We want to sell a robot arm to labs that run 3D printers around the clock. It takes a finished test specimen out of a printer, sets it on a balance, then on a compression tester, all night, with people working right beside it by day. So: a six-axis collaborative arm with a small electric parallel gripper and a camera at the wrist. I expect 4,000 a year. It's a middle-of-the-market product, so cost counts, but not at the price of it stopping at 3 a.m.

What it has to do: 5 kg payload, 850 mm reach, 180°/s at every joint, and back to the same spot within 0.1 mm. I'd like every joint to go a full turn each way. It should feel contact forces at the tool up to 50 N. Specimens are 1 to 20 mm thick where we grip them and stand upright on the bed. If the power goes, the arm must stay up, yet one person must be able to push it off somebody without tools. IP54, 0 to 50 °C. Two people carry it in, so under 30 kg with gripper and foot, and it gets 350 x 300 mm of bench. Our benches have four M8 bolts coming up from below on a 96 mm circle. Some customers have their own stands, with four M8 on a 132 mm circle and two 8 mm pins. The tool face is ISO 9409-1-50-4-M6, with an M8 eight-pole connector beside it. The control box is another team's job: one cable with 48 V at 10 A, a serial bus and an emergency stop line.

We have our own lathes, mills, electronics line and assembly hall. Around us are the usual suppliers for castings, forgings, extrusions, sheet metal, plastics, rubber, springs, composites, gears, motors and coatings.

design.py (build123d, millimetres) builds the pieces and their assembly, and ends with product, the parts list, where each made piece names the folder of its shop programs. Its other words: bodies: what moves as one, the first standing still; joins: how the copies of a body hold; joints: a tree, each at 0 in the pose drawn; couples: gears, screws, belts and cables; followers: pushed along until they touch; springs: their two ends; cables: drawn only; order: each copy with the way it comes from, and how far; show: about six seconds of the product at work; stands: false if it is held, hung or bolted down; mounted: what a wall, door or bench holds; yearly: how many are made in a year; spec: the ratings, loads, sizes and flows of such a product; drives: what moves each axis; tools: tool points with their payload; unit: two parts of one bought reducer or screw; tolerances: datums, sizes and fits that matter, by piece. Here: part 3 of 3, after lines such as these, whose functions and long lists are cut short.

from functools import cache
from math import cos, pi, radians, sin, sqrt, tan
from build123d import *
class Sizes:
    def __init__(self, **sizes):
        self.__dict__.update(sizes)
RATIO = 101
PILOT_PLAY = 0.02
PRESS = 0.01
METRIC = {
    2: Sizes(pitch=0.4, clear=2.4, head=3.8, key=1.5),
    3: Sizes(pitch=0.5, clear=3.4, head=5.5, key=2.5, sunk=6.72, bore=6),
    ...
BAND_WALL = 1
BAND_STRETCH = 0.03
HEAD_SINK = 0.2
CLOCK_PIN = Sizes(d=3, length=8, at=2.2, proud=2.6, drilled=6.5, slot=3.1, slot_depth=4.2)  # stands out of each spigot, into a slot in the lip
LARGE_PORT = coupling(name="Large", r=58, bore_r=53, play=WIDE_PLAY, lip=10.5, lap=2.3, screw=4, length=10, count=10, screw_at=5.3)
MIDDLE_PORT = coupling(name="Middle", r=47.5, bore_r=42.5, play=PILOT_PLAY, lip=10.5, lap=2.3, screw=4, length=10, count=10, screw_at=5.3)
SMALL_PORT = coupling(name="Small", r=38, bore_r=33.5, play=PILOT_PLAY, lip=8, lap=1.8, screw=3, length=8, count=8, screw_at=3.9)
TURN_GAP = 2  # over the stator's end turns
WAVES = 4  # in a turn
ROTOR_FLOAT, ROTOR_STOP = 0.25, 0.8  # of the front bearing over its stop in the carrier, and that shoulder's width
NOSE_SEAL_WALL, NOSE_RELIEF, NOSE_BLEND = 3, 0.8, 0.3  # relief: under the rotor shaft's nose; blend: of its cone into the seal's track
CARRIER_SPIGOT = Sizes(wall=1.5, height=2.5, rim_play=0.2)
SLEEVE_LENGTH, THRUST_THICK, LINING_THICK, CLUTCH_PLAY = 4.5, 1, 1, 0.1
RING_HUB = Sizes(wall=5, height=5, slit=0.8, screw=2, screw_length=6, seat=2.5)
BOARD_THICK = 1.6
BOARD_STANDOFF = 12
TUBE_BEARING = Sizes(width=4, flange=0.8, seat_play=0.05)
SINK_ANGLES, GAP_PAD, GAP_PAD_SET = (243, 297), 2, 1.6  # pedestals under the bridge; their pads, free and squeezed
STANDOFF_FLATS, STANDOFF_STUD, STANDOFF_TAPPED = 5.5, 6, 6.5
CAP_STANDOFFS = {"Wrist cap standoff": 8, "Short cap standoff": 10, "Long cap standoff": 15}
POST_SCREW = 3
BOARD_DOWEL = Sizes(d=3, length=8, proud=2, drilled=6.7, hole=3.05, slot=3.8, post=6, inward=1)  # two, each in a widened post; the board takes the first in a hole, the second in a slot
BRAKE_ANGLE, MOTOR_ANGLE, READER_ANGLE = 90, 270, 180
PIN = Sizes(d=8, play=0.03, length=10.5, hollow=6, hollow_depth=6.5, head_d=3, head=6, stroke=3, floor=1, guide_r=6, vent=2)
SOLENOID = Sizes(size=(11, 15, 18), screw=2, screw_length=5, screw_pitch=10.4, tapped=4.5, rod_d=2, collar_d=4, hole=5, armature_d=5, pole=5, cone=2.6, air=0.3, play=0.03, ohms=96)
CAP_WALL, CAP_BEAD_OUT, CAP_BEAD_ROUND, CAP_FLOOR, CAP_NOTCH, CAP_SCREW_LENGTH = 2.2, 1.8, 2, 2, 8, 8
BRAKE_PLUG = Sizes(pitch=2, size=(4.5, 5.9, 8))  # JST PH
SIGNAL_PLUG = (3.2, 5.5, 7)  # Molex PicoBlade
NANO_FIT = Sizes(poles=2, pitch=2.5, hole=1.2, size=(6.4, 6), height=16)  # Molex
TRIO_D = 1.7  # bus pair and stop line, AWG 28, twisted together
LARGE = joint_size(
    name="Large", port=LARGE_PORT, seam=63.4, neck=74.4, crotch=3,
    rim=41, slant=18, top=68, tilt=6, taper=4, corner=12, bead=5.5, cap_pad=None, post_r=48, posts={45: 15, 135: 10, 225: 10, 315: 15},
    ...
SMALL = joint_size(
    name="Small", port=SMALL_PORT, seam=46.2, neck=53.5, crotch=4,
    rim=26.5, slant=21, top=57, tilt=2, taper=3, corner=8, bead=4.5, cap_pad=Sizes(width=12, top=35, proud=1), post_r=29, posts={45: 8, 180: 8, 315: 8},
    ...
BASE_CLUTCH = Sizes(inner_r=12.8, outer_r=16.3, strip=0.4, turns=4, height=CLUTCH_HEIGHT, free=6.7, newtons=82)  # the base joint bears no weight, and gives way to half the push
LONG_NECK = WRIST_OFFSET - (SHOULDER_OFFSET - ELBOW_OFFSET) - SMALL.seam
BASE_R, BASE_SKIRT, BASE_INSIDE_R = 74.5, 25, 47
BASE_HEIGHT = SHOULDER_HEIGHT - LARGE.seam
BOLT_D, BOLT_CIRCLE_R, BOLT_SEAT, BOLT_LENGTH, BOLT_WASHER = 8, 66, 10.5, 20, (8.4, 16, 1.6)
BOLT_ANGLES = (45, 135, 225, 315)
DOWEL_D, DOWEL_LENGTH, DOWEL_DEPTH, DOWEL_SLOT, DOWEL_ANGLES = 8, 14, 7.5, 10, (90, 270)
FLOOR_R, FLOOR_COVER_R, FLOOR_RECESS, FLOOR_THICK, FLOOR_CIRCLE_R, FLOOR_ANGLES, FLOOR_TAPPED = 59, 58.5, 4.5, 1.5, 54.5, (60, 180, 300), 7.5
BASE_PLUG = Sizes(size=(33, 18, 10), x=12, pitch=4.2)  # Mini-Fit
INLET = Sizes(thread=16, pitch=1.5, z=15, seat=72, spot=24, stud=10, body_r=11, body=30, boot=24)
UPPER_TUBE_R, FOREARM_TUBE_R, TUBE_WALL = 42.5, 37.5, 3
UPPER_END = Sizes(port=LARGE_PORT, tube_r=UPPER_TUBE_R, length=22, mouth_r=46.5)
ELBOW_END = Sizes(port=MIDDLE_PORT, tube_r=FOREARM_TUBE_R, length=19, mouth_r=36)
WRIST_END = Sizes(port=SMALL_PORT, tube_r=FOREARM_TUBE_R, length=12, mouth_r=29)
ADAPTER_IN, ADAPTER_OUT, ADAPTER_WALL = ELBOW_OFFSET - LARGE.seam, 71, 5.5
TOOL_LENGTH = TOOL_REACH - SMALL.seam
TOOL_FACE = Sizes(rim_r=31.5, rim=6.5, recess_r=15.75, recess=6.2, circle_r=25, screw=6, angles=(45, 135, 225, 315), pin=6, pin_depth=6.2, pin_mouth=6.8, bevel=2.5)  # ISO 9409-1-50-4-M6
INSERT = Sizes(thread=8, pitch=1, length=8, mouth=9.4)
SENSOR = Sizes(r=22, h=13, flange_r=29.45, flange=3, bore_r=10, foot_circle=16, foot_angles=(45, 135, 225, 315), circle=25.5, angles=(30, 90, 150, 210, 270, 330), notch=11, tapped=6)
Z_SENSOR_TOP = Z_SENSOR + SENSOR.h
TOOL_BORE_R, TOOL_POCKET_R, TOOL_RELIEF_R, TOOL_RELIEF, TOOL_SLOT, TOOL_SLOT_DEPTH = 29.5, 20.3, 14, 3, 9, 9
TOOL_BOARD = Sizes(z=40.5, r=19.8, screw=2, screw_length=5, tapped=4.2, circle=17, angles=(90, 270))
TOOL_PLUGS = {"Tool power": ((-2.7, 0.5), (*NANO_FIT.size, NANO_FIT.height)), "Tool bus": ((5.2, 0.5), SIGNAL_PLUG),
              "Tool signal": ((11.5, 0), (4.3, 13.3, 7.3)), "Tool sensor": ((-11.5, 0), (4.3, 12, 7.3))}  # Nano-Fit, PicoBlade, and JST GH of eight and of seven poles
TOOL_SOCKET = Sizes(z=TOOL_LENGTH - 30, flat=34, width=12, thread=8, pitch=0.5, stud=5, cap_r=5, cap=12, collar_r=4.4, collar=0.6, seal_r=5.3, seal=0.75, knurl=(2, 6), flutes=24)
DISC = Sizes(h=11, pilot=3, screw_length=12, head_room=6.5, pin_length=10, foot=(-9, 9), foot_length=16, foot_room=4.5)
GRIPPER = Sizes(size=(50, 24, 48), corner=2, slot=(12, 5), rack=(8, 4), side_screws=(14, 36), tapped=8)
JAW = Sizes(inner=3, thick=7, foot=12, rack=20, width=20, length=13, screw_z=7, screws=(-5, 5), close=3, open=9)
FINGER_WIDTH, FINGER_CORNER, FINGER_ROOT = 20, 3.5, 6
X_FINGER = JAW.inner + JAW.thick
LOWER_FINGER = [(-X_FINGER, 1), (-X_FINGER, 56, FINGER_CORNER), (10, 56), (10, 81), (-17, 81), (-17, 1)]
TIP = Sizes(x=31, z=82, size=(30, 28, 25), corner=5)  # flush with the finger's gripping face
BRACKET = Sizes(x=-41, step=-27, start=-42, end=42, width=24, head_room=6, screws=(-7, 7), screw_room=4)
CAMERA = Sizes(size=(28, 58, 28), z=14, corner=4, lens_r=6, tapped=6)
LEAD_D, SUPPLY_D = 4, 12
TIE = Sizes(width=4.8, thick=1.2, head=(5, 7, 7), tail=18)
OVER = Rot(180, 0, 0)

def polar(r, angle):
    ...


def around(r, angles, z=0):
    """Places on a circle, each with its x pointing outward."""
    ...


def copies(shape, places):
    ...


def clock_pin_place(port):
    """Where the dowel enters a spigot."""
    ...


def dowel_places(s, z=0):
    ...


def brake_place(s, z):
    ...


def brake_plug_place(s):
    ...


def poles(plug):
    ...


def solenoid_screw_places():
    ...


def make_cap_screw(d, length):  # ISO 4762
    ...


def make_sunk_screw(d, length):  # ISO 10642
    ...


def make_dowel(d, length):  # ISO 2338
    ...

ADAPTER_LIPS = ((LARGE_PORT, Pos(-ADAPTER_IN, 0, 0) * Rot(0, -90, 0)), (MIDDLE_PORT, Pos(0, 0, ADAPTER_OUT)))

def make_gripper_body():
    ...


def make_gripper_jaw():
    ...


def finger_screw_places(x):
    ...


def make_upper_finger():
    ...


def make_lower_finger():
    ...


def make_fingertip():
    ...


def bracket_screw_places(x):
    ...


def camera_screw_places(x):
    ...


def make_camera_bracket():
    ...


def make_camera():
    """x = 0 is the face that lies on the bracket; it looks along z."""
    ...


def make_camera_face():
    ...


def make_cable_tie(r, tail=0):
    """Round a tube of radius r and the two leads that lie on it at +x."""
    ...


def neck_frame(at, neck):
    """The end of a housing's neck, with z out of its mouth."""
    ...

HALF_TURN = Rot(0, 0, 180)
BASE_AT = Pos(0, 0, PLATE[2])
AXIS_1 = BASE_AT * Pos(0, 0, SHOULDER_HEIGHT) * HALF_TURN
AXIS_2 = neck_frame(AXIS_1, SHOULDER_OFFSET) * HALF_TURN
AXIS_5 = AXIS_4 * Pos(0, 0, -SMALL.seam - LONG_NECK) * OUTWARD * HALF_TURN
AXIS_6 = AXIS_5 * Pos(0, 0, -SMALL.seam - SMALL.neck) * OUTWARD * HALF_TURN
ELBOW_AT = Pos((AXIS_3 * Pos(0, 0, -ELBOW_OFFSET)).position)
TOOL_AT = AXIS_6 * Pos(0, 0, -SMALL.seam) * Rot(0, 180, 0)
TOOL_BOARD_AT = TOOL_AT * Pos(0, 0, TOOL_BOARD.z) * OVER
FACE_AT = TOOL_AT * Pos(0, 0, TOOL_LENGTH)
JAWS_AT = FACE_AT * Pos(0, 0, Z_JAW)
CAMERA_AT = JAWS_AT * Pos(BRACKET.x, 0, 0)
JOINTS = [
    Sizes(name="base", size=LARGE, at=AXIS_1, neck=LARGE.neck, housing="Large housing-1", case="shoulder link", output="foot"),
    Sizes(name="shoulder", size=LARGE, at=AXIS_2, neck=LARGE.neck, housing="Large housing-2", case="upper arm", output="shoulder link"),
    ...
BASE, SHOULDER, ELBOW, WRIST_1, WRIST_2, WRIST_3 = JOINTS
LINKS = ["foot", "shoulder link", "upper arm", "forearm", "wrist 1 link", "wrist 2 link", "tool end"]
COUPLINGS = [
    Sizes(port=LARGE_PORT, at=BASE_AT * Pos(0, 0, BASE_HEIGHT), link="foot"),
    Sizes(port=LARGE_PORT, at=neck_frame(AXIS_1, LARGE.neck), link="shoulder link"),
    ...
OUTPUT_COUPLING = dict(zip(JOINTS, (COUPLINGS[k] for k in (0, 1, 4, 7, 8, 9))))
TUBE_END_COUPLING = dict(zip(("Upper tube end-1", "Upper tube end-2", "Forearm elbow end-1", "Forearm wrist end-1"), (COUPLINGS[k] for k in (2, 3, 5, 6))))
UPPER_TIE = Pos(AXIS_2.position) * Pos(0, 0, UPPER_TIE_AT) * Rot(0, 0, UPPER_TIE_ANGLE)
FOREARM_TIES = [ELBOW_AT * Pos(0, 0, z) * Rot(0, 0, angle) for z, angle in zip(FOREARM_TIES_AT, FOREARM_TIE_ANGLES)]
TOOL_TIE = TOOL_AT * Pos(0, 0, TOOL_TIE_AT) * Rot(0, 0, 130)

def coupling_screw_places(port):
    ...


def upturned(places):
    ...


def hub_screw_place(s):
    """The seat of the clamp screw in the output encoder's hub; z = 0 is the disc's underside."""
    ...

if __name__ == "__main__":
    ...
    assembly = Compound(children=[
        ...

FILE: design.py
        FACE_AT * Pos(TOOL_FACE.circle_r, 0, -DISC.pin_length / 2) * make_dowel(TOOL_FACE.pin, DISC.pin_length),  # Tool dowel-1
        *copies(make_cap_screw(TOOL_FACE.screw, DISC.screw_length), [FACE_AT * place for place in around(TOOL_FACE.circle_r, TOOL_FACE.angles, DISC.h - DISC.head_room)]),  # Tool screw
        *[FACE_AT * Pos(x, 0, DISC.foot_room - DISC.pilot) * OVER * make_cap_screw(4, DISC.foot_length) for x in DISC.foot],  # Gripper screw
        FACE_AT * Pos(0, 0, DISC.h) * make_gripper_body(),  # Gripper body-1
        *copies(make_gripper_jaw(), [JAWS_AT, JAWS_AT * HALF_TURN]),  # Gripper jaw
        JAWS_AT * make_upper_finger(),  # Upper finger-1
        JAWS_AT * make_lower_finger(),  # Lower finger-1
        *copies(make_cap_screw(3, 12), [JAWS_AT * place for place in finger_screw_places(X_FINGER + FINGER_ROOT)]),  # Upper finger screw
        *copies(make_sunk_screw(3, 12), [JAWS_AT * place for place in finger_screw_places(LOWER_FINGER[-1][0] + HEAD_SINK)]),  # Lower finger screw
        JAWS_AT * Pos(TIP.x, 0, TIP.z) * make_fingertip(),  # Fingertip-1
        JAWS_AT * make_camera_bracket(),  # Camera bracket-1
        *copies(make_cap_screw(4, 16), [JAWS_AT * place for place in bracket_screw_places(BRACKET.x + BRACKET.head_room)]),  # Bracket screw
        CAMERA_AT * make_camera(),  # Camera-1
        CAMERA_AT * Pos(-CAMERA.size[0] / 2, 0, CAMERA.z + CAMERA.size[2] / 2 - 1) * make_camera_face(),  # Camera face-1
        *copies(make_cap_screw(3, 16), [JAWS_AT * place for place in camera_screw_places(BRACKET.step - BRACKET.screw_room)]),  # Camera screw

        UPPER_TIE * make_cable_tie(UPPER_TUBE_R),  # Upper arm cable tie-1
        FOREARM_TIES[0] * make_cable_tie(FOREARM_TUBE_R, TIE.tail),  # Long cable tie-1
        *copies(make_cable_tie(FOREARM_TUBE_R), [FOREARM_TIES[1], TOOL_TIE]),  # Cable tie
    ])


# ================================================================ the product: pieces
def made(name, material, finish, **more):
    return {name: {"folder": name.lower().replace(" ", "_").replace("-", "_"), "material": material, "finish": finish, **more}}


def bought(name, sold_as, finish=None, **more):
    return {name: {"bought": sold_as, **({"finish": finish} if finish else {}), **more}}


def locked(name, size, finish=None):
    return bought(name, f"{size} with thread lock", finish)


def thread(d, place, depth, male=False, pitch=None):
    """A thread that starts at a place and runs down its z."""
    return {"male": male, "d": d, "pitch": pitch or METRIC[d].pitch, "from": list(place.position), "to": list((place * Pos(0, 0, -depth)).position)}


GREY, BLUE, BRIGHT, STEEL = "#8d8e90 paint", "#a9cdeb plastic", "aluminium", "steel"
ALLOY, CAST_ALLOY = "aluminium 6061-T6", "aluminium A380"
CATALOGUE = {
    LARGE: Sizes(gear="strain wave gear unit size 25, ratio 100, hollow, with crossed roller bearing 65 x 110 x 17", gear_grams=(180, 100, 215, 385, 375),
                 motor="frameless servo motor 85 x 20, three-phase, 48 V, 1.4 N m at 9 A, 4.5 N m peak at 28.6 A, 3300 rpm", motor_grams=(660, 225), bearing="BEARING 6805",
                 power="AMASS XT30 header with keyed plug, 15 A, 30 A peak", phases="AMASS MR30 header with keyed plug, 15 A, 30 A peak", rated=67, peak=150),
    SMALL: Sizes(gear="strain wave gear unit size 14, ratio 100, hollow, with crossed roller bearing 38 x 70 x 11", gear_grams=(32, 32, 55, 110, 100),
                 motor="frameless servo motor 50 x 14, three-phase, 48 V, 0.35 N m at 2.3 A, 1.2 N m peak at 7.7 A, 3300 rpm", motor_grams=(165, 42), bearing="BEARING 6803",
                 power="Molex Nano-Fit header with keyed plug, 8 A", phases="Molex Nano-Fit header with keyed plug, 8 A", rated=7.8, peak=28),
}
GEAR_PARTS = ("wave generator", "flexspline", "circular spline", "output bearing outer ring", "output bearing inner ring")


def joint_pieces(s):
    n, c, d = s.name, CATALOGUE[s], s.port.screw
    seal = lambda r, wall: f"radial shaft seal {2 * r:g} x {2 * (r + wall):g} x {s.seal_h}, NBR"
    wave = lambda w: f"wave spring {2 * w.inner_r:g} x {2 * w.outer_r:g} x {w.strip:g}, {w.turns} turns of {WAVES} waves, {w.free:g} mm free, {w.newtons} N at {w.height:g} mm"
    steady = f"flanged ball bearing {s.tube_bearing.name}, {2 * s.journal_r:g} x {2 * s.tube_bearing.r:g} x {TUBE_BEARING.width}, shielded"
    pieces = {
        **made(f"{n} housing", CAST_ALLOY, GREY), **made(f"{n} rotor shaft", "alloy steel 42CrMo4", STEEL), **made(f"{n} bearing carrier", ALLOY, BRIGHT),
        **made(f"{n} output flange", ALLOY, BRIGHT), **made(f"{n} cable tube", ALLOY, BRIGHT), **made(f"{n} brake sleeve", "stainless steel 303", "stainless steel"),
        **made(f"{n} brake star", "steel C45", "blackened steel"), **made(f"{n} drive board", "FR4", "green plastic"), **made(f"{n} wire guard", "galvanised steel DX51D", "zinc steel"),
        **made(f"{n} thrust washer", "steel C45", "blackened steel"), **made(f"{n} cap gasket", "foam", "black rubber"), **made(f"{n} cap", "PP", BLUE),
        **bought(f"{n} tube bearing inner ring", steady, STEEL, material="bearing steel 100Cr6"), **bought(f"{n} tube bearing outer ring", steady, STEEL, material="bearing steel 100Cr6"),
        **bought(f"{n} gap pad", f"thermal gap pad {s.sink[1]} x {s.sink[0]} x {GAP_PAD}, 3 W/m K, insulating, adhesive on one side", "#7f9db5 rubber", material="silicone"),
        **bought(f"{n} motor stator", c.motor, "copper", grams=c.motor_grams[0]), **bought(f"{n} motor rotor", c.motor, "blackened steel", grams=c.motor_grams[1]),
        **bought(f"{n} rotor bearing inner ring", c.bearing), **bought(f"{n} rotor bearing outer ring", c.bearing),
        **bought(f"{n} preload spring", wave(s.preload), "blackened steel", material="spring steel", flexible=True),
        **bought(f"{n} clutch spring", wave(s.clutch), "blackened steel", material="spring steel", flexible=True),
        **(bought("Base clutch spring", f"{wave(BASE_CLUTCH)}, left bright", STEEL, material="spring steel", flexible=True) if s is LARGE else {}),
        **bought(f"{n} motor seal", seal(s.shaft_r, s.seal_wall), "black rubber", material="rubber NBR"), **bought(f"{n} nose seal", seal(s.nose.r, NOSE_SEAL_WALL), "black rubber", material="rubber NBR"),
        **bought(f"{n} cable bush", f"split sleeve grommet for a {2 * s.way_r:g} mm hole", "black rubber", material="rubber CR"),
        **locked(f"{n} gear screw", f"ISO4762 M{d}x{s.gear_screw}"), **locked(f"{n} output screw", f"ISO4762 M{d}x{s.output_screw}"),
        **bought(f"{n} friction washer", f"friction washer {2 * s.shaft_r:g} x {2 * s.lining_r:g} x {LINING_THICK}, moulded brake lining, runs dry, friction 0.35", "#5a4632 plastic", material="bakelite"),
        **bought(f"{n} circlip", f"circlip DIN 471 {2 * s.shaft_r:g} x {s.clip_h}", "blackened steel", material="spring steel", flexible=True),
        **bought(f"{n} motor encoder ring", f"magnetic encoder ring {2 * s.encoder_r:g} x {2 * s.tail_r:g}, incremental", "dark grey plastic", grams=round(s.encoder_r * 0.7)),
        **bought(f"{n} output encoder ring", f"magnetic encoder ring {2 * s.encoder_r:g} x {2 * s.journal_r:g} with clamping hub, absolute, 20 bit", "dark grey plastic", grams=round(s.encoder_r),
                 threads=[thread(RING_HUB.screw, hub_screw_place(s) * Pos(0, 0, -RING_HUB.seat - RING_HUB.slit / 2), RING_HUB.wall)]),
        **bought(f"{n} power plug", f"{c.power}, 2 poles", "white plastic", material="PA6", grams=3), **bought(f"{n} motor plug", f"{c.phases}, 3 poles", "#e9e2c4 plastic", material="PA6", grams=2),
    }
    for part, grams in zip(GEAR_PARTS, c.gear_grams):
        pieces |= bought(f"{n} {part}", c.gear, STEEL, grams=grams)
    pieces[f"{n} output bearing inner ring"]["threads"] = [thread(d, place, s.ring_h - 3) for place in upturned(around(s.output_circle, s.output_angles))]
    return pieces


def coupling_pieces(port):
    free = round(2 * (port.r - BAND_WALL) / (1 + BAND_STRETCH))
    return {**locked(f"{port.name} coupling screw", f"ISO10642 M{port.screw}x{port.length}"), **made(f"{port.name} slide ring", "PTFE", "white plastic", flexible=True),
            **bought(f"{port.name} sealing band", f"flat rubber ring {free} x {port.band:g} x {BAND_WALL}, EPDM, stretched {BAND_STRETCH:.0%} onto its seat", "black rubber", material="rubber EPDM")}


def standoff_pieces(lengths):
    """Their studs are locked and tightened to 0.6 N m. The cap's screws go in dry at 0.3 N m, so that taking a cap off moves neither board nor guard."""
    return {name: {"bought": f"hexagon standoff M3 x {length}, male and female, with thread lock on its stud", "finish": "nickel", "material": "brass C360",
                   "threads": [thread(POST_SCREW, Location(), STANDOFF_STUD, True), thread(POST_SCREW, Pos(0, 0, length), STANDOFF_TAPPED)]} for name, length in lengths.items()}


SOLENOID_NAME = f"frame solenoid for a pin brake, push type, coned pole, {SOLENOID.ohms} ohm, 12 V 1.5 W lasting, 48 V for 0.1 s to pull in, 1.5 N hot over {PIN.stroke} mm"
GRIPPER_NAME = "electric parallel gripper with servo motor, encoder and rack and pinion, 24 V 10 W, 24 mm stroke, 140 N"
WASHER_NAME = "bonded sealing washer M3, 7.5 x 1, self-centring"
CAMERA_NAME = "USB camera, 5 V 1 W"
SOCKET_NAME = "M8 panel connector, 8 poles, 24 V 1.5 A, with its cap, on eight wires with loose GH contacts"
PIECES = {
    **made("Mounting plate", "mild steel S235", "#77777a steel"), **made("Base", ALLOY, BRIGHT), **made("Base cover", "aluminium 5052-H32", BRIGHT), **made("Base gasket", "foam", "black rubber"),
    **bought("Base dowel", f"ISO2338 {DOWEL_D}x{DOWEL_LENGTH}"), **bought("Base washer", "ISO7089 M8"), **bought("Base bolt", f"ISO4762 M{BOLT_D}x{BOLT_LENGTH}"), **locked("Base cover screw", "ISO7380 M3x8"),
    **bought("Base connector", "round connector M16 with plug and bend relief, 48 V 15 A, stop line and bus, IP67, on five wires with loose Mini-Fit contacts", "black plastic", grams=70, threads=[thread(INLET.thread, Location(), INLET.stud, True, INLET.pitch)]),
    **bought("Base plug", "Molex Mini-Fit receptacle with keyed plug, on an adhesive mount, 13 A, 5 poles", "white plastic", material="PA6", grams=5),
    **joint_pieces(LARGE), **joint_pieces(SMALL), **made("Long-necked housing", CAST_ALLOY, GREY),
    **bought("Small onward plug", f"{CATALOGUE[LARGE].power}, 2 poles", "white plastic", material="PA6", grams=3),
    **made("Brake spring", "spring steel", STEEL), **made("Brake pin", "steel C45", "blackened steel"),
    **bought("Brake solenoid", SOLENOID_NAME, "zinc steel", grams=13, threads=[thread(SOLENOID.screw, place, SOLENOID.tapped) for place in upturned(solenoid_screw_places())]),
    **bought("Solenoid plunger", SOLENOID_NAME, STEEL, grams=3), **locked("Solenoid screw", f"ISO4762 M2x{SOLENOID.screw_length}"),
    **bought("Brake plug", "JST PH header with keyed plug, 2 A, 2 poles", "green plastic", material="PA6", grams=0.5), **bought("Encoder reader", "magnetic encoder read head, 3.3 V 20 mA", "black plastic", grams=0.3),
    **bought("Signal plug", "Molex PicoBlade header with keyed plug, 1 A, 3 poles", "white plastic", material="PA6", grams=0.2),
    **standoff_pieces({"Board standoff": BOARD_STANDOFF, **CAP_STANDOFFS}), **bought("Cap screw", f"ISO7380 M3x{CAP_SCREW_LENGTH}", "stainless steel"),
    **bought("Board dowel", f"ISO2338 {BOARD_DOWEL.d}x{BOARD_DOWEL.length}"),
    **bought("Cap washer", WASHER_NAME, "stainless steel", material="stainless steel 304"), **bought("Cap washer lip", WASHER_NAME, "black rubber", material="rubber NBR"),
    **locked("Encoder clamp screw", f"ISO4762 M{RING_HUB.screw}x{RING_HUB.screw_length}"),
    **coupling_pieces(LARGE_PORT), **coupling_pieces(MIDDLE_PORT), **coupling_pieces(SMALL_PORT), **bought("Coupling dowel", f"ISO2338 {CLOCK_PIN.d}x{CLOCK_PIN.length}"),
    **made("Upper tube end", ALLOY, BRIGHT), **made("Upper tube", ALLOY, BRIGHT), **made("Elbow adapter", "aluminium A356", GREY),
    **made("Forearm elbow end", ALLOY, BRIGHT), **made("Forearm tube", ALLOY, BRIGHT), **made("Forearm wrist end", ALLOY, BRIGHT),
    **made("Sensor mount", ALLOY, BRIGHT), **made("Sensor seal", "silicone", "black rubber"), **made("Tool flange", ALLOY, BRIGHT), **made("Tool board", "FR4", "green plastic"),
    # The sensor's range holds a contact of 50 N beside the 98 N by which turning 5 kg over shifts its reading; the controller subtracts the load's weight in each pose.
    **bought("Force sensor", "six-axis force and torque sensor, 200 N and 20 N m, 3.3 V", BRIGHT, grams=85, threads=[thread(4, place, 9) for place in upturned(around(SENSOR.foot_circle, SENSOR.foot_angles))]),
    **locked("Sensor foot screw", "ISO10642 M4x10"), **locked("Sensor rim screw", "ISO4762 M3x8"), **locked("Tool board screw", f"ISO4762 M2x{TOOL_BOARD.screw_length}"),
    **bought("Thread insert", "solid thread insert M6 in M8 x 1", "stainless steel", material="stainless steel 303",
             threads=[thread(INSERT.thread, Location(), INSERT.length, True, INSERT.pitch), thread(TOOL_FACE.screw, Location(), INSERT.length)]),
    **bought("Tool connector seal", SOCKET_NAME, "black rubber", material="rubber NBR"),
    **bought("Tool connector", SOCKET_NAME, "nickel", grams=8, threads=[thread(TOOL_SOCKET.thread, Location(), TOOL_SOCKET.stud, True, TOOL_SOCKET.pitch)]),
    **bought("Tool power plug", "Molex Nano-Fit header with keyed plug, 2 poles, 8 A", "white plastic", material="PA6", grams=1),
    **bought("Tool bus plug", "Molex PicoBlade header with keyed plug, 3 poles, 1 A", "white plastic", material="PA6", grams=0.2),
    **bought("Tool signal plug", "JST GH header with keyed plug, 1 A, 8 poles", "white plastic", material="PA6", grams=0.5),
    **bought("Tool sensor plug", "JST GH header with keyed plug, 1 A, 7 poles", "white plastic", material="PA6", grams=0.5),

    **made("Gripper adapter", ALLOY, BRIGHT), **bought("Tool dowel", f"ISO2338 {TOOL_FACE.pin}x{DISC.pin_length}"), **locked("Tool screw", f"ISO4762 M6x{DISC.screw_length}"), **locked("Gripper screw", f"ISO4762 M4x{DISC.foot_length}"),
    **bought("Gripper body", GRIPPER_NAME, "white paint", grams=230, threads=[thread(4, place, GRIPPER.tapped) for place in
             [Pos(x, 0, 0) * OVER for x in DISC.foot] + [Pos(-GRIPPER.size[0] / 2, 0, z) * Rot(0, -90, 0) for z in GRIPPER.side_screws]]),
    **bought("Gripper jaw", GRIPPER_NAME, STEEL, grams=20, threads=[thread(3, place, JAW.thick) for place in finger_screw_places(X_FINGER)]),
    **made("Upper finger", ALLOY, "black paint"), **made("Lower finger", ALLOY, BRIGHT), **made("Fingertip", "rubber NBR", "#c2401f plastic"), **made("Camera bracket", ALLOY, "black paint"),
    **locked("Upper finger screw", "ISO4762 M3x12"), **locked("Lower finger screw", "ISO10642 M3x12"), **locked("Bracket screw", "ISO4762 M4x16"), **locked("Camera screw", "ISO4762 M3x16"),
    **bought("Camera", CAMERA_NAME, "black plastic", grams=45, threads=[thread(3, place, CAMERA.tapped + 1) for place in camera_screw_places(0)]), **bought("Camera face", CAMERA_NAME, "light grey plastic", grams=2),
    **{name: {"bought": f"cable tie 4.8 x {length}", "finish": "black plastic", "material": "PA6", "flexible": True} for name, length in (("Upper arm cable tie", 370), ("Long cable tie", 300), ("Cable tie", 280))},
}


# ================================================================ the product: bodies, joins and order of assembly
def named(piece, first, count=1):
    return [f"{piece}-{first + k}" for k in range(count)]


def own(j, piece, count=1):
    """A joint's copies of a piece that belongs to its size."""
    return named(f"{j.size.name} {piece}", [other for other in JOINTS if other.size is j.size].index(j) * count + 1, count)


def common(j, piece, count=lambda s: 1):
    """A joint's copies of a piece that both sizes use."""
    return named(piece, sum(count(other.size) for other in JOINTS[:JOINTS.index(j)]) + 1, count(j.size))


def at_coupling(c, piece, count=1):
    return named(f"{c.port.name} {piece}", [other for other in COUPLINGS if other.port is c.port].index(c) * count + 1, count)


def dowel_at(c):
    return f"Coupling dowel-{COUPLINGS.index(c) + 1}"


def along(place, sign=1):
    return [round(sign * v, 6) for v in Plane(place).z_dir]


def put(names, way=None, travel=60):
    return {"put": names, "from": way, "travel": travel} if way else {"put": names}


def group(name, steps, way, travel):
    return [{"group": name, "steps": steps}, put([f"@{name}"], way, travel)]


def put_dowel(c):
    return put([dowel_at(c)], along(c.at * clock_pin_place(c.port)), 12)


def joint_parts(j):
    """What a joint adds to the case's link, to its rotor and to the output's link; its joins; and the steps that build it."""
    s, posts, two = j.size, lambda s: len(s.posts), lambda s: 2
    one = lambda piece: own(j, piece)[0]
    up, down = along(j.at), along(j.at, -1)
    inner, outer, washers = own(j, "rotor bearing inner ring", 2), own(j, "rotor bearing outer ring", 2), own(j, "thrust washer", 3)
    linings, pads, steady = own(j, "friction washer", 2), own(j, "gap pad", 2), [one("tube bearing inner ring"), one("tube bearing outer ring")]
    power = own(j, "power plug", 2) if s is LARGE else [one("power plug"), one("onward plug")]
    plugs, readers = [*power, *common(j, "Signal plug", two), one("motor plug"), *common(j, "Brake plug")], common(j, "Encoder reader", two)
    gear_screws, output_screws, solenoid_screws = own(j, "gear screw", s.gear_count), own(j, "output screw", s.output_count), common(j, "Solenoid screw", two)
    solenoid, spring, pin = common(j, "Brake solenoid") + common(j, "Solenoid plunger"), common(j, "Brake spring"), common(j, "Brake pin")
    standoffs, cap_screws, cap_washers, cap_lips = (common(j, piece, posts) for piece in ("Board standoff", "Cap screw", "Cap washer", "Cap washer lip"))
    clamp_screw, dowels = common(j, "Encoder clamp screw"), common(j, "Board dowel", two)
    clutch = "Base clutch spring-1" if j is BASE else f"{s.name} clutch spring-{[other for other in JOINTS if other.size is s and other is not BASE].index(j) + 1}"
    cap_standoffs = [name for piece, length in CAP_STANDOFFS.items() for name in common(j, piece, lambda s: list(s.posts.values()).count(length))]
    shaft, flange, board, bushes = one("rotor shaft"), one("output flange"), one("drive board"), own(j, "cable bush", 2)
    case = [j.housing, *map(one, ("motor stator", "preload spring", "bearing carrier", "motor seal", "flexspline", "output bearing outer ring", "wire guard", "cap gasket", "cap")),
            board, *outer, steady[1], *pads, *gear_screws, *plugs, *readers, solenoid[0], *solenoid_screws, *spring, *dowels, *standoffs, *cap_standoffs, *cap_washers, *cap_lips, *cap_screws]
    rotor = [shaft, *map(one, ("motor rotor", "wave generator", "brake sleeve", "circlip", "motor encoder ring")), clutch, *inner, *washers, *linings]
    output = [flange, *map(one, ("circular spline", "output bearing inner ring", "nose seal", "cable tube", "output encoder ring")), steady[0], *output_screws, *bushes, *clamp_screw]
    joins = [[one("motor stator"), j.housing, "glue"], [one("motor seal"), one("bearing carrier"), "press"], [one("nose seal"), flange, "press"], [one("cable tube"), flange, "press"],
             [one("bearing carrier"), j.housing, "press"], [steady[1], one("wire guard"), "glue"], *([pad, j.housing, "glue"] for pad in pads), [dowel_at(OUTPUT_COUPLING[j]), flange, "press"], *([dowel, j.housing, "press"] for dowel in dowels),
             [one("motor rotor"), shaft, "glue"], [one("motor encoder ring"), shaft, "glue"], [one("wave generator"), shaft, "press"], [one("output encoder ring"), one("cable tube"), "clamp"],
             *([ring, shaft, "press"] for ring in inner), *([bush, one("cable tube"), "press"] for bush in bushes), [one("circlip"), shaft, "snap"], *([part, board, "solder"] for part in plugs + readers)]
    steps = [
        put([j.housing]), put(dowels, up, 40), put([one("motor stator")], down, 100),
        *group(f"{j.name} rotor", [put([shaft]), put([one("motor rotor")], up), put([inner[1], outer[1]], up), put([inner[0], outer[0]], down)], down, 120),
        *group(f"{j.name} carrier", [put([one("bearing carrier")]), put([one("motor seal")], down, 20), put([one("preload spring")], up, 20)], down, 60),
        # the gear unit goes in whole; the shaft's rear end is propped while the wave generator is pressed on, and the screws are tightened crosswise while the rotor turns, so that the gear centres itself
        put([one(part) for part in GEAR_PARTS], down), put(gear_screws, down),
        *group(f"{j.name} flange", [put([flange]), put_dowel(OUTPUT_COUPLING[j]), put([one("nose seal")], up, 20), put([one("cable tube")], up, 20)], down, 140), put(output_screws, down),
        put(spring, up, 80), put(pin, up, 80), put(pads, up, 80),
        *(put([part], up, 80) for part in (one("brake sleeve"), washers[0], clutch, washers[1], linings[0], one("brake star"), linings[1], washers[2], one("circlip"), one("motor encoder ring"))),
        *group(f"{j.name} board", [put([board]), put(readers[:1], down, 10), put(readers[1:] + plugs, up, 20), put(solenoid, up, 20), put(solenoid_screws, down, 15)], up, 60),
        put(standoffs, up), put([one("output encoder ring")], up), put(clamp_screw, along(j.at * hub_screw_place(s)), 12),
        # the guard finds its place on the tube before its standoffs are tightened
        *group(f"{j.name} guard", [put([one("wire guard")]), put(steady, up, 10)], up, 60), put(cap_standoffs, up)]
    # Just before the output's coupling closes, the power lead and then the trio are drawn through the bare tube, and the first bush is opened over them and pushed in. The second follows under the cap.
    threading = [put(bushes[:1], down, 15)]
    closing = [put(bushes[1:], up, 15), put([one("cap gasket")], up), put([one("cap")], up), *(put(list(pair), up, 30) for pair in zip(cap_washers, cap_lips)), put(cap_screws, up, 30)]
    return Sizes(case=case, rotor=rotor, star=[one("brake star")], pin=pin, plunger=solenoid[1:], output=output, joins=joins, steps=steps, threading=threading, closing=closing)


def coupling_parts(c):
    return [dowel_at(c)] + at_coupling(c, "coupling screw", c.port.count) + at_coupling(c, "slide ring") + at_coupling(c, "sealing band")


def couple_on(c, name, steps, sign):
    """Builds the next part of the arm aside, pushes it on, and screws and seals the coupling."""
    # The band is stretched over the lip's piece beforehand, and slid onto its seat once the screws are in
    screws = [put([screw], along(c.at * place), 20) for screw, place in zip(at_coupling(c, "coupling screw", c.port.count), coupling_screw_places(c.port))]
    return [*group(name, steps, along(c.at, sign), 30), *screws, {"put": at_coupling(c, "slide ring"), "in_place": "wound"}, {"put": at_coupling(c, "sealing band"), "in_place": "opened"}]


PARTS = {j: joint_parts(j) for j in JOINTS}
TOOL_PLUG_COPIES = ["Tool power plug-1", "Tool bus plug-1", "Tool signal plug-1", "Tool sensor plug-1"]
BODIES = {link: [] for link in LINKS}
BODIES["foot"] += ["Mounting plate-1", "Base-1"]
BODIES["upper arm"] += ["Upper tube-1", *named("Upper tube end", 1, 2), "Upper arm cable tie-1"]
BODIES["forearm"] += ["Elbow adapter-1", "Forearm elbow end-1", "Forearm tube-1", "Forearm wrist end-1", "Long cable tie-1", "Cable tie-1"]
BODIES["tool end"] += ["Sensor mount-1", "Sensor seal-1", "Force sensor-1", *named("Sensor foot screw", 1, 4), *named("Sensor rim screw", 1, 6), "Tool flange-1", *named("Thread insert", 1, 4), "Tool connector-1", "Tool connector seal-1", "Tool board-1",
                       *named("Tool board screw", 1, 2), *TOOL_PLUG_COPIES, "Gripper adapter-1", "Tool dowel-1", *named("Tool screw", 1, 4), *named("Gripper screw", 1, 2), "Gripper body-1",
                       "Camera bracket-1", *named("Bracket screw", 1, 2), "Camera-1", "Camera face-1", *named("Camera screw", 1, 2), "Cable tie-2"]
BODIES["upper jaw"] = ["Gripper jaw-1", "Upper finger-1", "Fingertip-1", *named("Upper finger screw", 1, 2)]
BODIES["lower jaw"] = ["Gripper jaw-2", "Lower finger-1", *named("Lower finger screw", 1, 2)]
for j in JOINTS:
    BODIES[j.case] += PARTS[j].case
    BODIES[j.output] += PARTS[j].output
    BODIES |= {f"{j.name} rotor": PARTS[j].rotor, f"{j.name} star": PARTS[j].star, f"{j.name} pin": PARTS[j].pin, f"{j.name} plunger": PARTS[j].plunger}
for c in COUPLINGS:
    BODIES[c.link] += coupling_parts(c)

ABOVE, BELOW, OUT, BACK = [0, 0, 1], [0, 0, -1], along(FACE_AT), along(FACE_AT, -1)
TOOL_STEPS = [
    # the connector's wires end in loose crimp contacts, which pass its hole; they are drawn out of the open pocket and clicked into their plug's housing
    put(["Tool flange-1"]), put(named("Thread insert", 1, 4), OUT, 15), put(["Tool connector-1", "Tool connector seal-1"], ABOVE, 15),
    *group("tool board", [put(["Tool board-1"]), put(TOOL_PLUG_COPIES, BACK, 15)], BACK, 45), put(named("Tool board screw", 1, 2), BACK, 45),
    # the sensor is plugged in on its long lead while it lies beside the flange, and so are wrist 3's leads, which then pass out through its bore
    put(["Force sensor-1"], BACK, 30), put(named("Sensor rim screw", 1, 6), BACK, 30),
    *group("sensor mount", [put(["Sensor mount-1"]), {"put": ["Sensor seal-1"], "in_place": "opened"}], BACK, 20), put(named("Sensor foot screw", 1, 4), BACK, 25)]
GRIPPER_STEPS = [
    put(["Gripper adapter-1"]), put(["Tool dowel-1"], BACK, 15), put(["Gripper body-1", *named("Gripper jaw", 1, 2)], OUT, 20), put(named("Gripper screw", 1, 2), BACK, 25),
    put(["Upper finger-1"], ABOVE, 40), put(named("Upper finger screw", 1, 2), ABOVE, 35), put(["Fingertip-1"], OUT, 30), put(["Lower finger-1"], BELOW, 40), put(named("Lower finger screw", 1, 2), BELOW, 20)]
CAMERA_STEPS = [put(["Camera-1", "Camera face-1"]), put(["Camera bracket-1"], ABOVE, 20), put(named("Camera screw", 1, 2), ABOVE, 25)]
ARM_STEPS = [
    # the connector's wires end in loose crimp contacts, which pass its hole; they are clicked into the base plug's housing through the open floor
    put(["Base-1"]), put(["Base connector-1"], [1, 0, 0], 20), put(["Base gasket-1"], BELOW, 20), *group("base cover", [put(["Base cover-1"]), put(["Base plug-1"], ABOVE, 15)], BELOW, 30), put(named("Base cover screw", 1, 3), BELOW, 20),
    *couple_on(COUPLINGS[0], "base joint", PARTS[BASE].steps + PARTS[BASE].threading, 1),
    *couple_on(COUPLINGS[1], "shoulder joint", PARTS[SHOULDER].steps + PARTS[SHOULDER].threading, 1),
    *couple_on(COUPLINGS[2], "upper tube", [put(["Upper tube-1"]), put(["Upper tube end-1"], BELOW, 30), put(["Upper tube end-2"], ABOVE, 30), *map(put_dowel, COUPLINGS[2:4])], 1),
    *couple_on(COUPLINGS[3], "elbow joint", PARTS[ELBOW].steps, -1),
    *PARTS[ELBOW].threading, *couple_on(COUPLINGS[4], "elbow adapter", [put(["Elbow adapter-1"])], -1),
    *couple_on(COUPLINGS[5], "forearm tube", [put(["Forearm tube-1"]), put(["Forearm elbow end-1"], BELOW, 30), put(["Forearm wrist end-1"], ABOVE, 30), *map(put_dowel, COUPLINGS[5:7])], 1),
    *couple_on(COUPLINGS[6], "wrist 1 joint", PARTS[WRIST_1].steps, -1),
    *PARTS[WRIST_1].threading, *couple_on(COUPLINGS[7], "wrist 2 joint", PARTS[WRIST_2].steps, -1),
    *PARTS[WRIST_2].threading, *couple_on(COUPLINGS[8], "wrist 3 joint", PARTS[WRIST_3].steps, -1),
    *PARTS[WRIST_3].threading, *couple_on(COUPLINGS[9], "tool end", TOOL_STEPS, -1),
    *(step for j in JOINTS for step in PARTS[j].closing)]
ORDER = [
    put(["Mounting plate-1"]), put(named("Base dowel", 1, 2), ABOVE, 20), *group("arm", ARM_STEPS, ABOVE, 30),
    *({"put": [name], "path": [[0, 0, 25], [*polar(150, angle), 0]]} for piece in ("Base washer", "Base bolt") for name, angle in zip(named(piece, 1, 4), BOLT_ANGLES)),
    *group("gripper", GRIPPER_STEPS, OUT, 20), put(named("Tool screw", 1, 4), OUT, 30), *group("camera", CAMERA_STEPS, BELOW, 30), put(named("Bracket screw", 1, 2), BELOW, 30),
    {"put": ["Upper arm cable tie-1", "Long cable tie-1", *named("Cable tie", 1, 2)], "in_place": "tied"}]
JOINS = [
    *(join for j in JOINTS for join in PARTS[j].joins), *([dowel, "Mounting plate-1", "press"] for dowel in named("Base dowel", 1, 2)), ["Base plug-1", "Base cover-1", "glue"],
    # Structural epoxy, cured in a jig that holds the finished spigots in line, their seats at the link's length and their dowels in one plane.
    *([end, "Upper tube-1", "glue"] for end in named("Upper tube end", 1, 2)), ["Forearm elbow end-1", "Forearm tube-1", "glue"], ["Forearm wrist end-1", "Forearm tube-1", "glue"],
    *([dowel_at(c), end, "press"] for end, c in TUBE_END_COUPLING.items()),
    *([plug, "Tool board-1", "solder"] for plug in TOOL_PLUG_COPIES), ["Sensor seal-1", "Sensor mount-1", "press"], ["Tool dowel-1", "Gripper adapter-1", "press"], ["Fingertip-1", "Upper finger-1", "glue"],
    ["Upper arm cable tie-1", "Upper tube-1", "tie"], ["Long cable tie-1", "Forearm tube-1", "tie"], ["Cable tie-1", "Forearm tube-1", "tie"], ["Cable tie-2", "Tool flange-1", "tie"]]


# ================================================================ the product: cables
WIRE_COLOURS = ("red plastic", "black plastic", "white plastic")  # 48 V, 0 V, and the trio of bus pair and stop line


def spot(body, at, point, way):
    """A point of a cable and its direction there, given in the frame at."""
    start = (at * Pos(*point)).position
    return [body, [round(v, 2) for v in start], [round(v, 4) for v in ((at * Pos(*(Vector(point) + Vector(way)))).position - start).normalized()]]


def backward(spots):
    return [[body, point, [-v for v in way]] for body, point, way in spots[::-1]]


def abreast(s, k):
    """Where lead k of the three lies across the harness."""
    return (k - 1) * (max(s.wire, TRIO_D) + 0.15)


def harness_bend(s):
    return 3.4 * max(s.wire, TRIO_D)


def off_the_plug(j, socket, k):
    """Where lead k lies along and beside the board's radius, and its way up from its plug."""
    s, at, top = j.size, j.at * Rot(0, 0, socket.angle), socket.plug.height
    r, pole, heights = (socket.r, socket.beside + poles(socket.plug)[k], [top]) if k < 2 else (s.plug_r, s.signal_at, [SIGNAL_PLUG[2], top])
    return r, pole, [spot(j.case, at, (r, pole, s.z_parts + height), (0, 0, 1)) for height in heights]


def over_the_edge(j, at, pole, across):
    """From over a plug's pole, down through the board's notch."""
    s = j.size
    top, half = s.z_parts + s.plug_h, (s.wire_r - s.plug_r) / 2
    return [spot(j.case, at, (s.plug_r + half, pole, top + half), (1, 0, 0)), spot(j.case, at, (s.wire_r, pole, top), (0, 0, -1)),
            spot(j.case, at, (s.wire_r, across, s.z_parts + 1), (0, 0, -1)), spot(j.case, at, (s.wire_r, across, s.z_board - 1), (0, 0, -1))]


def neck_way(j, k):
    """Lead k from the neck's plug to the neck's mouth."""
    s, y, bend = j.size, abreast(j.size, k), harness_bend(j.size)
    _, pole, rise = off_the_plug(j, s.neck_socket, k)
    return [*rise, *over_the_edge(j, j.at, pole, y), spot(j.case, j.at, (s.wire_r, y, bend), (0, 0, -1)), spot(j.case, j.at, (s.wire_r + bend, y, 0), (1, 0, 0))]


def shaft_way(j, k, onward):
    """Lead k from the shaft's plug through the cable tube, in which the harness twists; onward: the frame whose y it leaves along."""
    s, y, bend = j.size, abreast(j.size, k), harness_bend(j.size)
    at, top = j.at * Rot(0, 0, s.shaft_plug_angle), s.z_parts + s.shaft_plug.height
    r, pole, rise = off_the_plug(j, s.shaft_socket, k)
    leaving = Pos((j.at * Pos(0, 0, s.z_boss)).position) * Rot(*onward.orientation)
    return [*rise, spot(j.case, at, (r - bend, pole, top + bend), (-1, 0, 0)), spot(j.case, at, (bend, y, top + bend), (-1, 0, 0)),
            spot(j.case, at, (0, y, top), (0, 0, -1)), spot(j.case, at, (0, y, s.z_standoff - 2), (0, 0, -1)), [j.output, spot(j.output, leaving, (0, y, 0), (0, 0, 1))[1], along(j.at, -1)]]


def harness(k):
    """Lead k of each run, from the base's connector to the tool's board."""
    y = abreast(LARGE, k)
    pole = lambda side: spot("foot", BASE_AT, (BASE_PLUG.x + side * BASE_PLUG.size[0] / 2, (k - 1) * BASE_PLUG.pitch, FLOOR_RECESS + BASE_PLUG.size[2] * 0.35), (-1, 0, 0))
    inlet = [*(spot("foot", BASE_AT, (x, y, INLET.z), (-1, 0, 0)) for x in (INLET.seat - INLET.stud, BASE_INSIDE_R)), pole(1)]
    slack = [pole(-1), spot("foot", BASE_AT, (-26, y, 30), (0, 0, 1)), spot("foot", BASE_AT, (0, y, 72), (0, 0, 1))]
    bend = [spot("forearm", ELBOW_AT, (-35, y, 0), (1, 0, 0)), spot("forearm", ELBOW_AT, (0, y, 35), (0, 0, 1))]
    at, (*_, height) = TOOL_PLUGS["Tool power" if k < 2 else "Tool bus"]
    to_tool = [spot("tool end", TOOL_BOARD_AT * Pos(*at), (0, (*poles(NANO_FIT), 0)[k], BOARD_THICK + height), (0, 0, -1))]
    runs = [(LARGE, inlet),
            (LARGE, slack + backward(shaft_way(BASE, k, BASE_AT))),
            (LARGE, neck_way(BASE, k) + backward(shaft_way(SHOULDER, k, AXIS_1))[1:]),
            (LARGE, neck_way(SHOULDER, k) + backward(neck_way(ELBOW, k))),
            (SMALL, shaft_way(ELBOW, k, ELBOW_AT) + bend + backward(neck_way(WRIST_1, k))),
            (SMALL, shaft_way(WRIST_1, k, AXIS_5) + backward(neck_way(WRIST_2, k))),
            (SMALL, shaft_way(WRIST_2, k, AXIS_6)[:-1] + backward(neck_way(WRIST_3, k))),
            (SMALL, shaft_way(WRIST_3, k, TOOL_BOARD_AT) + to_tool)]
    return [{"d": s.wire if k < 2 else TRIO_D, "finish": WIRE_COLOURS[k], "through": spots} for s, spots in runs]


def joint_leads(j):
    """The motor's three phases and the solenoid's pair."""
    s, at, leads = j.size, j.at * Rot(0, 0, MOTOR_ANGLE), []
    for k, (pole, colour) in enumerate(zip(poles(s.motor_plug), ("yellow plastic", "green plastic", "blue plastic"))):
        y, start = abreast(s, k), spot(j.case, at, (s.plug_r, pole, s.z_parts + s.plug_h), (0, 0, 1))
        ends = [spot(j.case, at, (s.lead_r, y, z), (0, 0, -1)) for z in (s.z_wall + 1, s.z_ceiling - TURN_GAP)]
        leads.append({"d": s.wire, "finish": colour, "through": [start, *over_the_edge(j, at, pole, y), *ends]})
    coil, plug = j.at * brake_place(s, s.z_parts), j.at * brake_plug_place(s)
    for k, colour in zip((-1, 1), ("red plastic", "black plastic")):
        leads.append({"d": 0.8, "finish": colour, "through": [spot(j.case, coil, (2 * k, SOLENOID.size[1] / 2, SOLENOID.size[2] - 1), (0, 1, 0)),
                                                             spot(j.case, plug, (0, -k * BRAKE_PLUG.pitch / 2, BRAKE_PLUG.size[2]), (0, 0, -1))]})
    return leads


def tool_leads():
    """Flat cables from the tool's board to its connector and to the force sensor. They lie in loops of 65 and 80 mm round the pocket, so that their plugs reach out of it."""
    (x, _), (_, _, height) = TOOL_PLUGS["Tool signal"]
    top, c, middle = TOOL_BOARD.z - BOARD_THICK - height, TOOL_SOCKET, (SENSOR.r + TOOL_BORE_R) / 2
    loop = [((*polar(TOOL_POCKET_R - 3, angle), Z_SENSOR_TOP + 1), (*polar(1, angle + 90), 0)) for angle in range(150, 330, 30)]
    out, back = ([((*polar(r, angle), Z_SENSOR_TOP + 1), (*polar(1, angle + turn), 0)) for angle in angles] for r, turn, angles in ((x, 90, (50, 90)), (TOOL_POCKET_R - 2.5, -90, (90, 55, 20))))
    bight = ((*polar((x + TOOL_POCKET_R - 2.5) / 2, 102), Z_SENSOR_TOP + 1), (*polar(1, 102), 0))
    return [{"d": 0.8, "finish": "grey plastic", "through": [spot("tool end", TOOL_AT, *point) for point in points]} for points in (
        [((x, 0, top), (0, 0, -1)), ((x - 0.4, 3, Z_SENSOR_TOP + 0.7), (-0.3, 1, 0)), *out, bight, *back,
         ((TOOL_POCKET_R + 0.5, 1.5, top - 1.8), (1, -0.4, 0)), ((middle - 2.3, 0.7, top - 2), (1, -0.2, -0.4)), ((middle - 0.3, 0, c.z + 3.4), (0, 0, -1)), ((c.flat - c.stud, 0, c.z), (1, 0, 0))],
        [((-x, 0, top), (0, 0, -1)), ((1 - x, 3, Z_SENSOR_TOP + 0.6), (0.5, 1, 0)), ((2.5 - x, 10, Z_SENSOR_TOP + 1), (-0.3, 1, 0)), *loop,
         ((*polar(TOOL_POCKET_R - 4, 320), top + 0.5), (*polar(1, 50), 0)), ((*polar(TOOL_POCKET_R - 4, 334), Z_SENSOR_TOP), (0, 0, -1))])]


def outer_lead(side):
    """The camera's (1) or the gripper's (-1) lead: tied to the tool end, the forearm and the upper tube, with a loop at each joint."""
    y, world = side * (LEAD_D / 2 + 0.1), Location()
    tied = lambda body, tie, r, way=-1: [spot(body, tie, (r + LEAD_D / 2 + 0.15, y, way * z), (0, 0, way)) for z in (-6, 6)]
    free = lambda body, at, point, way, apart: spot(body, Pos(at.position) * Pos(*(Vector(apart).normalized() * y)), point, way)
    start = spot("tool end", CAMERA_AT, (-10, 20, CAMERA.z - CAMERA.size[2] / 2), (0, 0, -1)) if side > 0 else spot("tool end", FACE_AT, (-14, GRIPPER.size[1] / 2, DISC.h + 26), (0, 1, -0.3))
    return {"d": LEAD_D, "finish": "black rubber", "through": [
        start, *tied("tool end", TOOL_TIE, SMALL_PORT.skin_r),
        # a service loop behind the wrist
        free("wrist 2 link", AXIS_6, (25, 62, -25), (0.7, 0.7, -0.05), (1, -1, 0)), free("wrist 2 link", AXIS_6, (112, 165, -48), (0.6, 0.8, -0.4), (1, -0.7, 0)),
        free("wrist 1 link", AXIS_5, (150, 215, -15), (0, 0, -1), (1, -0.7, 0)), free("wrist 1 link", AXIS_5, (110, 165, -62), (-0.6, -0.8, 0.1), (1, -0.7, 0)),
        free("wrist 1 link", AXIS_5, (58, 70, -54), (0.1, -1, -0.1), (1, 0, 0)),
        *tied("forearm", FOREARM_TIES[1], FOREARM_TUBE_R), free("forearm", ELBOW_AT, (-39, 13, 207), (0, -0.1, -1), (-0.3, -1, 0)),
        *tied("forearm", FOREARM_TIES[0], FOREARM_TUBE_R), free("forearm", ELBOW_AT, (-41, -19, 92), (0.2, -1, -0.7), (0.2, -0.5, 0.8)),
        free("forearm", ELBOW_AT, (-22, -52, 70), (0.8, -0.5, -0.8), (0.6, 0, 0.6)), free("forearm", ELBOW_AT, (14, -84, -5), (0, 0, -1), (1, -1, 0)), free("upper arm", ELBOW_AT, (-40, -56, -82), (-1, 0.6, -0.35), (0.3, 0, -1)),
        *tied("upper arm", UPPER_TIE, UPPER_TUBE_R),
        free("upper arm", Pos(AXIS_2.position), (52, -8, 220), (0.05, 0.2, -1), (0, 1, 0)), free("upper arm", AXIS_2, (48, 40, 150), (0.15, 0.5, -1), (1, 0, 0)), free("shoulder link", AXIS_1, (-30, 95, -30), (0.6, 0, -1), (0, 1, 0)), free("foot", BASE_AT, (75, 62, 26), (1, -0.8, -0.3), (1, 1, 0)),
        free("foot", world, (170, 18, 42), (1, 0, 0.12), (0, 1, 0)), free("foot", world, (310, 20, 57), (1, 0, -0.1), (0, 1, 0)), free("foot", world, (385, 2, LEAD_D / 2), (1, -1, -0.3), (1, 1, 0))]}


SUPPLY_CABLE = {"d": SUPPLY_D, "finish": "black rubber", "through": [
    spot("foot", BASE_AT, (INLET.seat + INLET.body + INLET.boot, 0, INLET.z), (1, 0, 0)),
    *(spot("foot", Location(), point, way) for point, way in (((245, 0, 40), (1, 0, 0)), ((330, -2, 30), (1, -0.15, -0.3)), ((382, -49, SUPPLY_D / 2), (0.2, -1, 0))))]}


# ================================================================ the product: fits that the maker holds closer than the process does by itself
def held(datums, *fits, levels=()):
    """Each fit: a point on a round face, its band, and the zone of its position. Each level: a point on a flat face, and how far it may lie off."""
    return {"general": "ISO 2768-mK", "datums": [list(point) for point in datums],
            "features": [*({"at": list(at), "size": size, "ra": 1.6, **({"position": zone} if zone else {})} for at, size, zone in fits), *({"at": list(at), "place": off} for at, off in levels)]}


def lip_fit(port, at):
    return (at * Pos(port.bore_r, 0, -port.lip / 2)).position, "H8", None


def spigot_fit(port):
    return (port.spigot_r, 0, -port.lip / 2), "h7", None


def housing_fits(s, neck):
    seat, posts = (s.seat_r, 0, s.z_shelf + 2), [(*polar(s.post_r + BOARD_DOWEL.post / 2 - 0.7, angle), s.z_board) for angle in s.post_angles]
    return held([(s.stator_r + 2, 0, s.z_shelf), seat], (seat, "H7", None), ((s.gear_r, 0, s.z_carrier), "H7", 0.05 if s is LARGE else 0.03), ((s.bearing_r, 0, s.z_rear + s.bearing_h / 2), "H7", 0.02), lip_fit(s.port, neck_frame(Location(), neck)),
                *((place.position, "H7", 0.08) for place in dowel_places(s, s.z_board - BOARD_DOWEL.d)), levels=[(at, 0.05) for at in ((s.bearing_r - 1, 0, s.z_sleeve), *posts)])


def joint_fits(s):
    pilot, spigot = (s.seat_r + PRESS, 0, CARRIER_SPIGOT.height / 2), spigot_fit(s.port)
    shaft = lambda r, z: (0, r, z - s.z_shelf)
    return {f"{s.name} housing": housing_fits(s, s.neck),
            f"{s.name} bearing carrier": held([(s.stator_r + 2, 0, 0), pilot], (pilot, "js6", None), ((s.bearing_r, 0, -s.bearing_h / 2), "H7", 0.02),
                                              levels=[((s.bearing_r - ROTOR_STOP / 2, 0, -s.bearing_h - ROTOR_FLOAT), 0.05)]),
            f"{s.name} rotor shaft": held([shaft(s.shaft_r + 0.6, s.z_shelf), shaft(s.shaft_r, s.z_shelf - s.bearing_h / 2)],
                                          levels=[(shaft(s.shaft_r + 0.6, s.z_rear), 0.05), (shaft(s.groove_r + 0.2, s.z_clip + s.clip_h), 0.1), (shaft(s.tail_r + 0.3, s.z_encoder), 0.05)]),
            f"{s.name} brake sleeve": held([(s.split_r - 0.5, 0, 0)], levels=[((s.split_r - 0.5, 0, SLEEVE_LENGTH), 0.05)]),
            f"{s.name} output flange": held([(s.spline_r - 1, 0, 0), spigot[0]], spigot, ((s.spline_r + PILOT_PLAY, 0, s.collar_h / 2), "H7", 0.04))}


def tube_end_fits(e):
    spigot = spigot_fit(e.port)
    return held([(e.port.bore_r + 1.5, 0, 0), spigot[0]], spigot)


TOOL_RIM, TOOL_RECESS = (TOOL_FACE.rim_r, 0, TOOL_LENGTH - TOOL_FACE.rim / 2), (TOOL_FACE.recess_r, 0, TOOL_LENGTH - TOOL_FACE.recess / 2)
TOLERANCES = {
    **joint_fits(LARGE), **joint_fits(SMALL), "Long-necked housing": housing_fits(SMALL, LONG_NECK),
    "Upper tube end": tube_end_fits(UPPER_END), "Forearm elbow end": tube_end_fits(ELBOW_END), "Forearm wrist end": tube_end_fits(WRIST_END),
    "Base": held([(BASE_R - 4, 0, 0)], lip_fit(LARGE_PORT, Pos(0, 0, BASE_HEIGHT))),
    "Elbow adapter": held([(-ADAPTER_IN, 0, LARGE_PORT.bore_r + 1.5)], *(lip_fit(port, at) for port, at in ADAPTER_LIPS)),
    "Sensor mount": held([(SMALL_PORT.bore_r + 1.5, 0, 0)], lip_fit(SMALL_PORT, OVER)),
    "Tool flange": held([(0, TOOL_FACE.circle_r, TOOL_LENGTH), TOOL_RECESS], (TOOL_RECESS, "H7", None), (TOOL_RIM, "h8", 0.05),
                        ((TOOL_FACE.circle_r, 0, TOOL_LENGTH - TOOL_FACE.pin_depth / 2), "H7", 0.04)),
}


# ================================================================ the product: motion
def hinge(name, on, moves, at, **more):
    return {"name": name, "type": "hinge", "on": on, "moves": moves, "at": list(at.position), "axis": along(at), **more}


def rides_ahead(j):
    """Whether the joint's housing belongs to the link nearer the base."""
    return LINKS.index(j.case) < LINKS.index(j.output)


# The controller's ranges. The arm meets itself beyond about 160 degrees of the elbow or, with the camera, of wrist 2, and the plate beyond 135 of the shoulder;
# the outer leads' loop allows a whole turn of any one wrist axis, or a third of a turn of all three. The cell's own limits keep it short of these
ARM_JOINTS = [hinge(j.name, on, moves, j.at, range=[-360, 360]) for j, on, moves in zip(JOINTS, LINKS, LINKS[1:])]
JAW_JOINTS = [{"name": name, "type": "slide", "on": "tool end", "moves": body, "at": list(JAWS_AT.position), "axis": way, "range": [-JAW.close, JAW.open]}
              for name, body, way in (("grip", "upper jaw", ABOVE), ("counter grip", "lower jaw", BELOW))]
# The star slips between its linings at 170 N m of a large joint and 30 of a small one: over the 111 and 13 that weight can ask, under the 284 and 54 that the gears bear for a moment.
# The base joint bears no weight, and slips at 84.
# The pin is drawn released; without current its spring lifts its body between the star's arms.
CLUTCH_JOINTS = [hinge(f"{j.name} clutch", f"{j.name} rotor", f"{j.name} star", j.at, holds_by=[own(j, "friction washer", 2)[0], *own(j, "brake star")]) for j in JOINTS]
BRAKE_JOINTS = [hinge(f"{j.name} {name}", j.case, f"{j.name} {body}", j.at * brake_place(j.size, j.size.z_guide), type="slide", range=[0, PIN.stroke])
                for j in JOINTS for name, body in (("solenoid", "plunger"), ("brake", "pin"))]
BRAKE_SPRINGS = [{"copy": common(j, "Brake spring")[0], "from": spot(j.case, j.at * brake_place(j.size, j.size.z_pin), (0, 0, -PIN.floor), (0, 0, 1))[:2],
                  "to": spot(f"{j.name} pin", j.at * brake_place(j.size, j.size.z_pin), (0, 0, PIN.hollow_depth), (0, 0, 1))[:2]} for j in JOINTS]
pose = lambda *angles: dict(zip([j.name for j in JOINTS] + ["grip"], angles))

product = {
    "name": "Six-axis collaborative robot arm with gripper",
    "yearly": 4000,
    "pieces": PIECES,
    "bodies": BODIES,
    "joins": JOINS,
    "joints": [*ARM_JOINTS, *JAW_JOINTS, *(hinge(f"{j.name} rotor", j.case, f"{j.name} rotor", j.at) for j in JOINTS), *CLUTCH_JOINTS, *BRAKE_JOINTS],
    "springs": BRAKE_SPRINGS,
    "followers": [{"joint": f"{j.name} brake", "between": PARTS[j].pin + PARTS[j].plunger, "toward": 1} for j in JOINTS],
    "couples": [*({"follows": f"{j.name} rotor", "drive": j.name, "ratio": RATIO if rides_ahead(j) else -RATIO,
                   "between": own(j, "wave generator") + own(j, "circular spline" if rides_ahead(j) else "flexspline"), "unit": True} for j in JOINTS),
                {"follows": "counter grip", "drive": "grip", "ratio": 1, "between": ["Gripper jaw-2", "Gripper jaw-1"], "unit": True}],
    # Rated is the gears' torque for their full life at 2000 rpm, peak their limit in starting and stopping; they bear 108 and 11 N m on average, and the motors give 105 and 25 for good.
    # 5 kg at full stretch is carried in passing only: the controller lowers the payload with the reach and with the load's distance from the tool face.
    "drives": [*({"joint": j.name, "by": own(j, "motor stator") + own(j, "motor rotor"), "rated": CATALOGUE[j.size].rated, "peak": CATALOGUE[j.size].peak, "speed": 180, "brake": True} for j in JOINTS),
               {"joint": "grip", "by": ["Gripper body-1", "Gripper jaw-1"], "rated": 140, "peak": 140, "speed": 40},
               *({"joint": f"{j.name} solenoid", "by": common(j, "Brake solenoid") + common(j, "Solenoid plunger"), "rated": 1.5, "peak": 1.5, "speed": 100} for j in JOINTS)],
    "tools": [{"on": "Tool flange-1", "at": list(FACE_AT.position), "payload_kg": 5}],
    # 48 V, 10 A at most: from the control box, which holds its fuse, through the base connector, then red and black from board to board. It feeds the bridges, and the tool board. Each wrist's board has a 5 A fuse at its inlet, the tool board one of 1 A.
    # Stop line, 48 V 0.4 A, and 0.85 A while a brake is released, fused at 1 A in the box: the trio's third wire. It alone feeds the solenoids, each drive board's 12 V 0.5 A for its gate drivers, and from that 3.3 V 0.3 A for its two controllers and encoder readers. The second controller checks the first, and can cut off gate drivers and solenoid by itself.
    # Emergency stop: the motors brake, and within 0.5 s separate contacts in the box open both lines. The gates then go dead and every brake pin springs up, whatever a turning motor feeds back into the 48 V.
    # Bus: RS-485, the trio's other two wires. Motors: the three-phase bridge on the joint's own board, by the yellow, green and blue leads. Encoder readers: soldered to that board.
    # Solenoids: a switch on that board, by the thin red and black pair; it stays open while the controller is in reset. One joint at a time gets the full 48 V, 0.5 A, for 0.1 s, and is then held by pulses of a fifth, 1 W.
    # With the coil at 100 C and the line at 45 V they pull 1.5 N against the spring's 0.53, and hold 1.6 N against its 0.85. The motor first takes the load and turns the star's arm off the pin.
    # Tool board: 24 V 0.6 A for the M8 connector, switched and limited to 0.8 A, and 3.3 V for the force sensor, by two flat cables. Gripper (24 V 0.4 A) and camera (5 V 0.2 A): the two outer leads from the cell's computer.
    # Each run between boards is a finished, tested lead, whose plugs pass the bare cable tube one after the other, before its split bushes go in. From the elbow on, a power lead has an XT30 at its source and a Nano-Fit, which goes first through the tube, at its far end.
    # Red, +48 V, is on pole 2 of an XT30, which is marked plus, and on pole 1 of a Nano-Fit.
    # Like plugs on one board have like pins: the two power plugs of a large board, and the two signal plugs of any. All others differ in series or poles. The base's and the tool's connector get their plugs' housings once they are screwed in.
    "cables": [SUPPLY_CABLE, *(wire for k in range(3) for wire in harness(k)), *(lead for j in JOINTS for lead in joint_leads(j)), *tool_leads(), outer_lead(1), outer_lead(-1)],
    "order": ORDER,
    "show": [{"move": pose(40, -16, -101, 63, 90, 90, JAW.open), "seconds": 1.5}, {"move": pose(40, -27, -85, 68, 90, 90, JAW.open), "seconds": 0.5}, {"move": {"grip": -JAW.close}, "seconds": 0.4},
             {"move": pose(40, -25, -78, 77, 90, 90, -JAW.close), "seconds": 0.4}, {"move": pose(-70, -21, -89, 70, 90, 90, -JAW.close), "seconds": 1.2},
             {"move": pose(-70, -25, -95, 60, 90, 90, -JAW.close), "seconds": 0.4}, {"move": {"grip": JAW.open}, "seconds": 0.4},
             {"move": pose(-70, -15, -109, 56, 90, 90, JAW.open), "seconds": 0.4}, {"move": pose(0, 0, 0, 0, 0, 0, 0), "seconds": 1.5}],
    "stands": False,
    "mounted": ["Mounting plate-1"],
    "tolerances": TOLERANCES,
    # grams: 20.6 kg for the arm with its cable, 4.8 kg of plate, and an estimated 0.7 kg of gripper and camera; watts: at most, with the control box
    "spec": {"grams": 26100, "volts": 48, "watts": 570, "ip": 54, "celsius": [0, 50], "mates": [["Tool flange-1", f"PCD {2 * TOOL_FACE.circle_r}"], ["Base-1", f"PCD {2 * BOLT_CIRCLE_R}"]]},
}
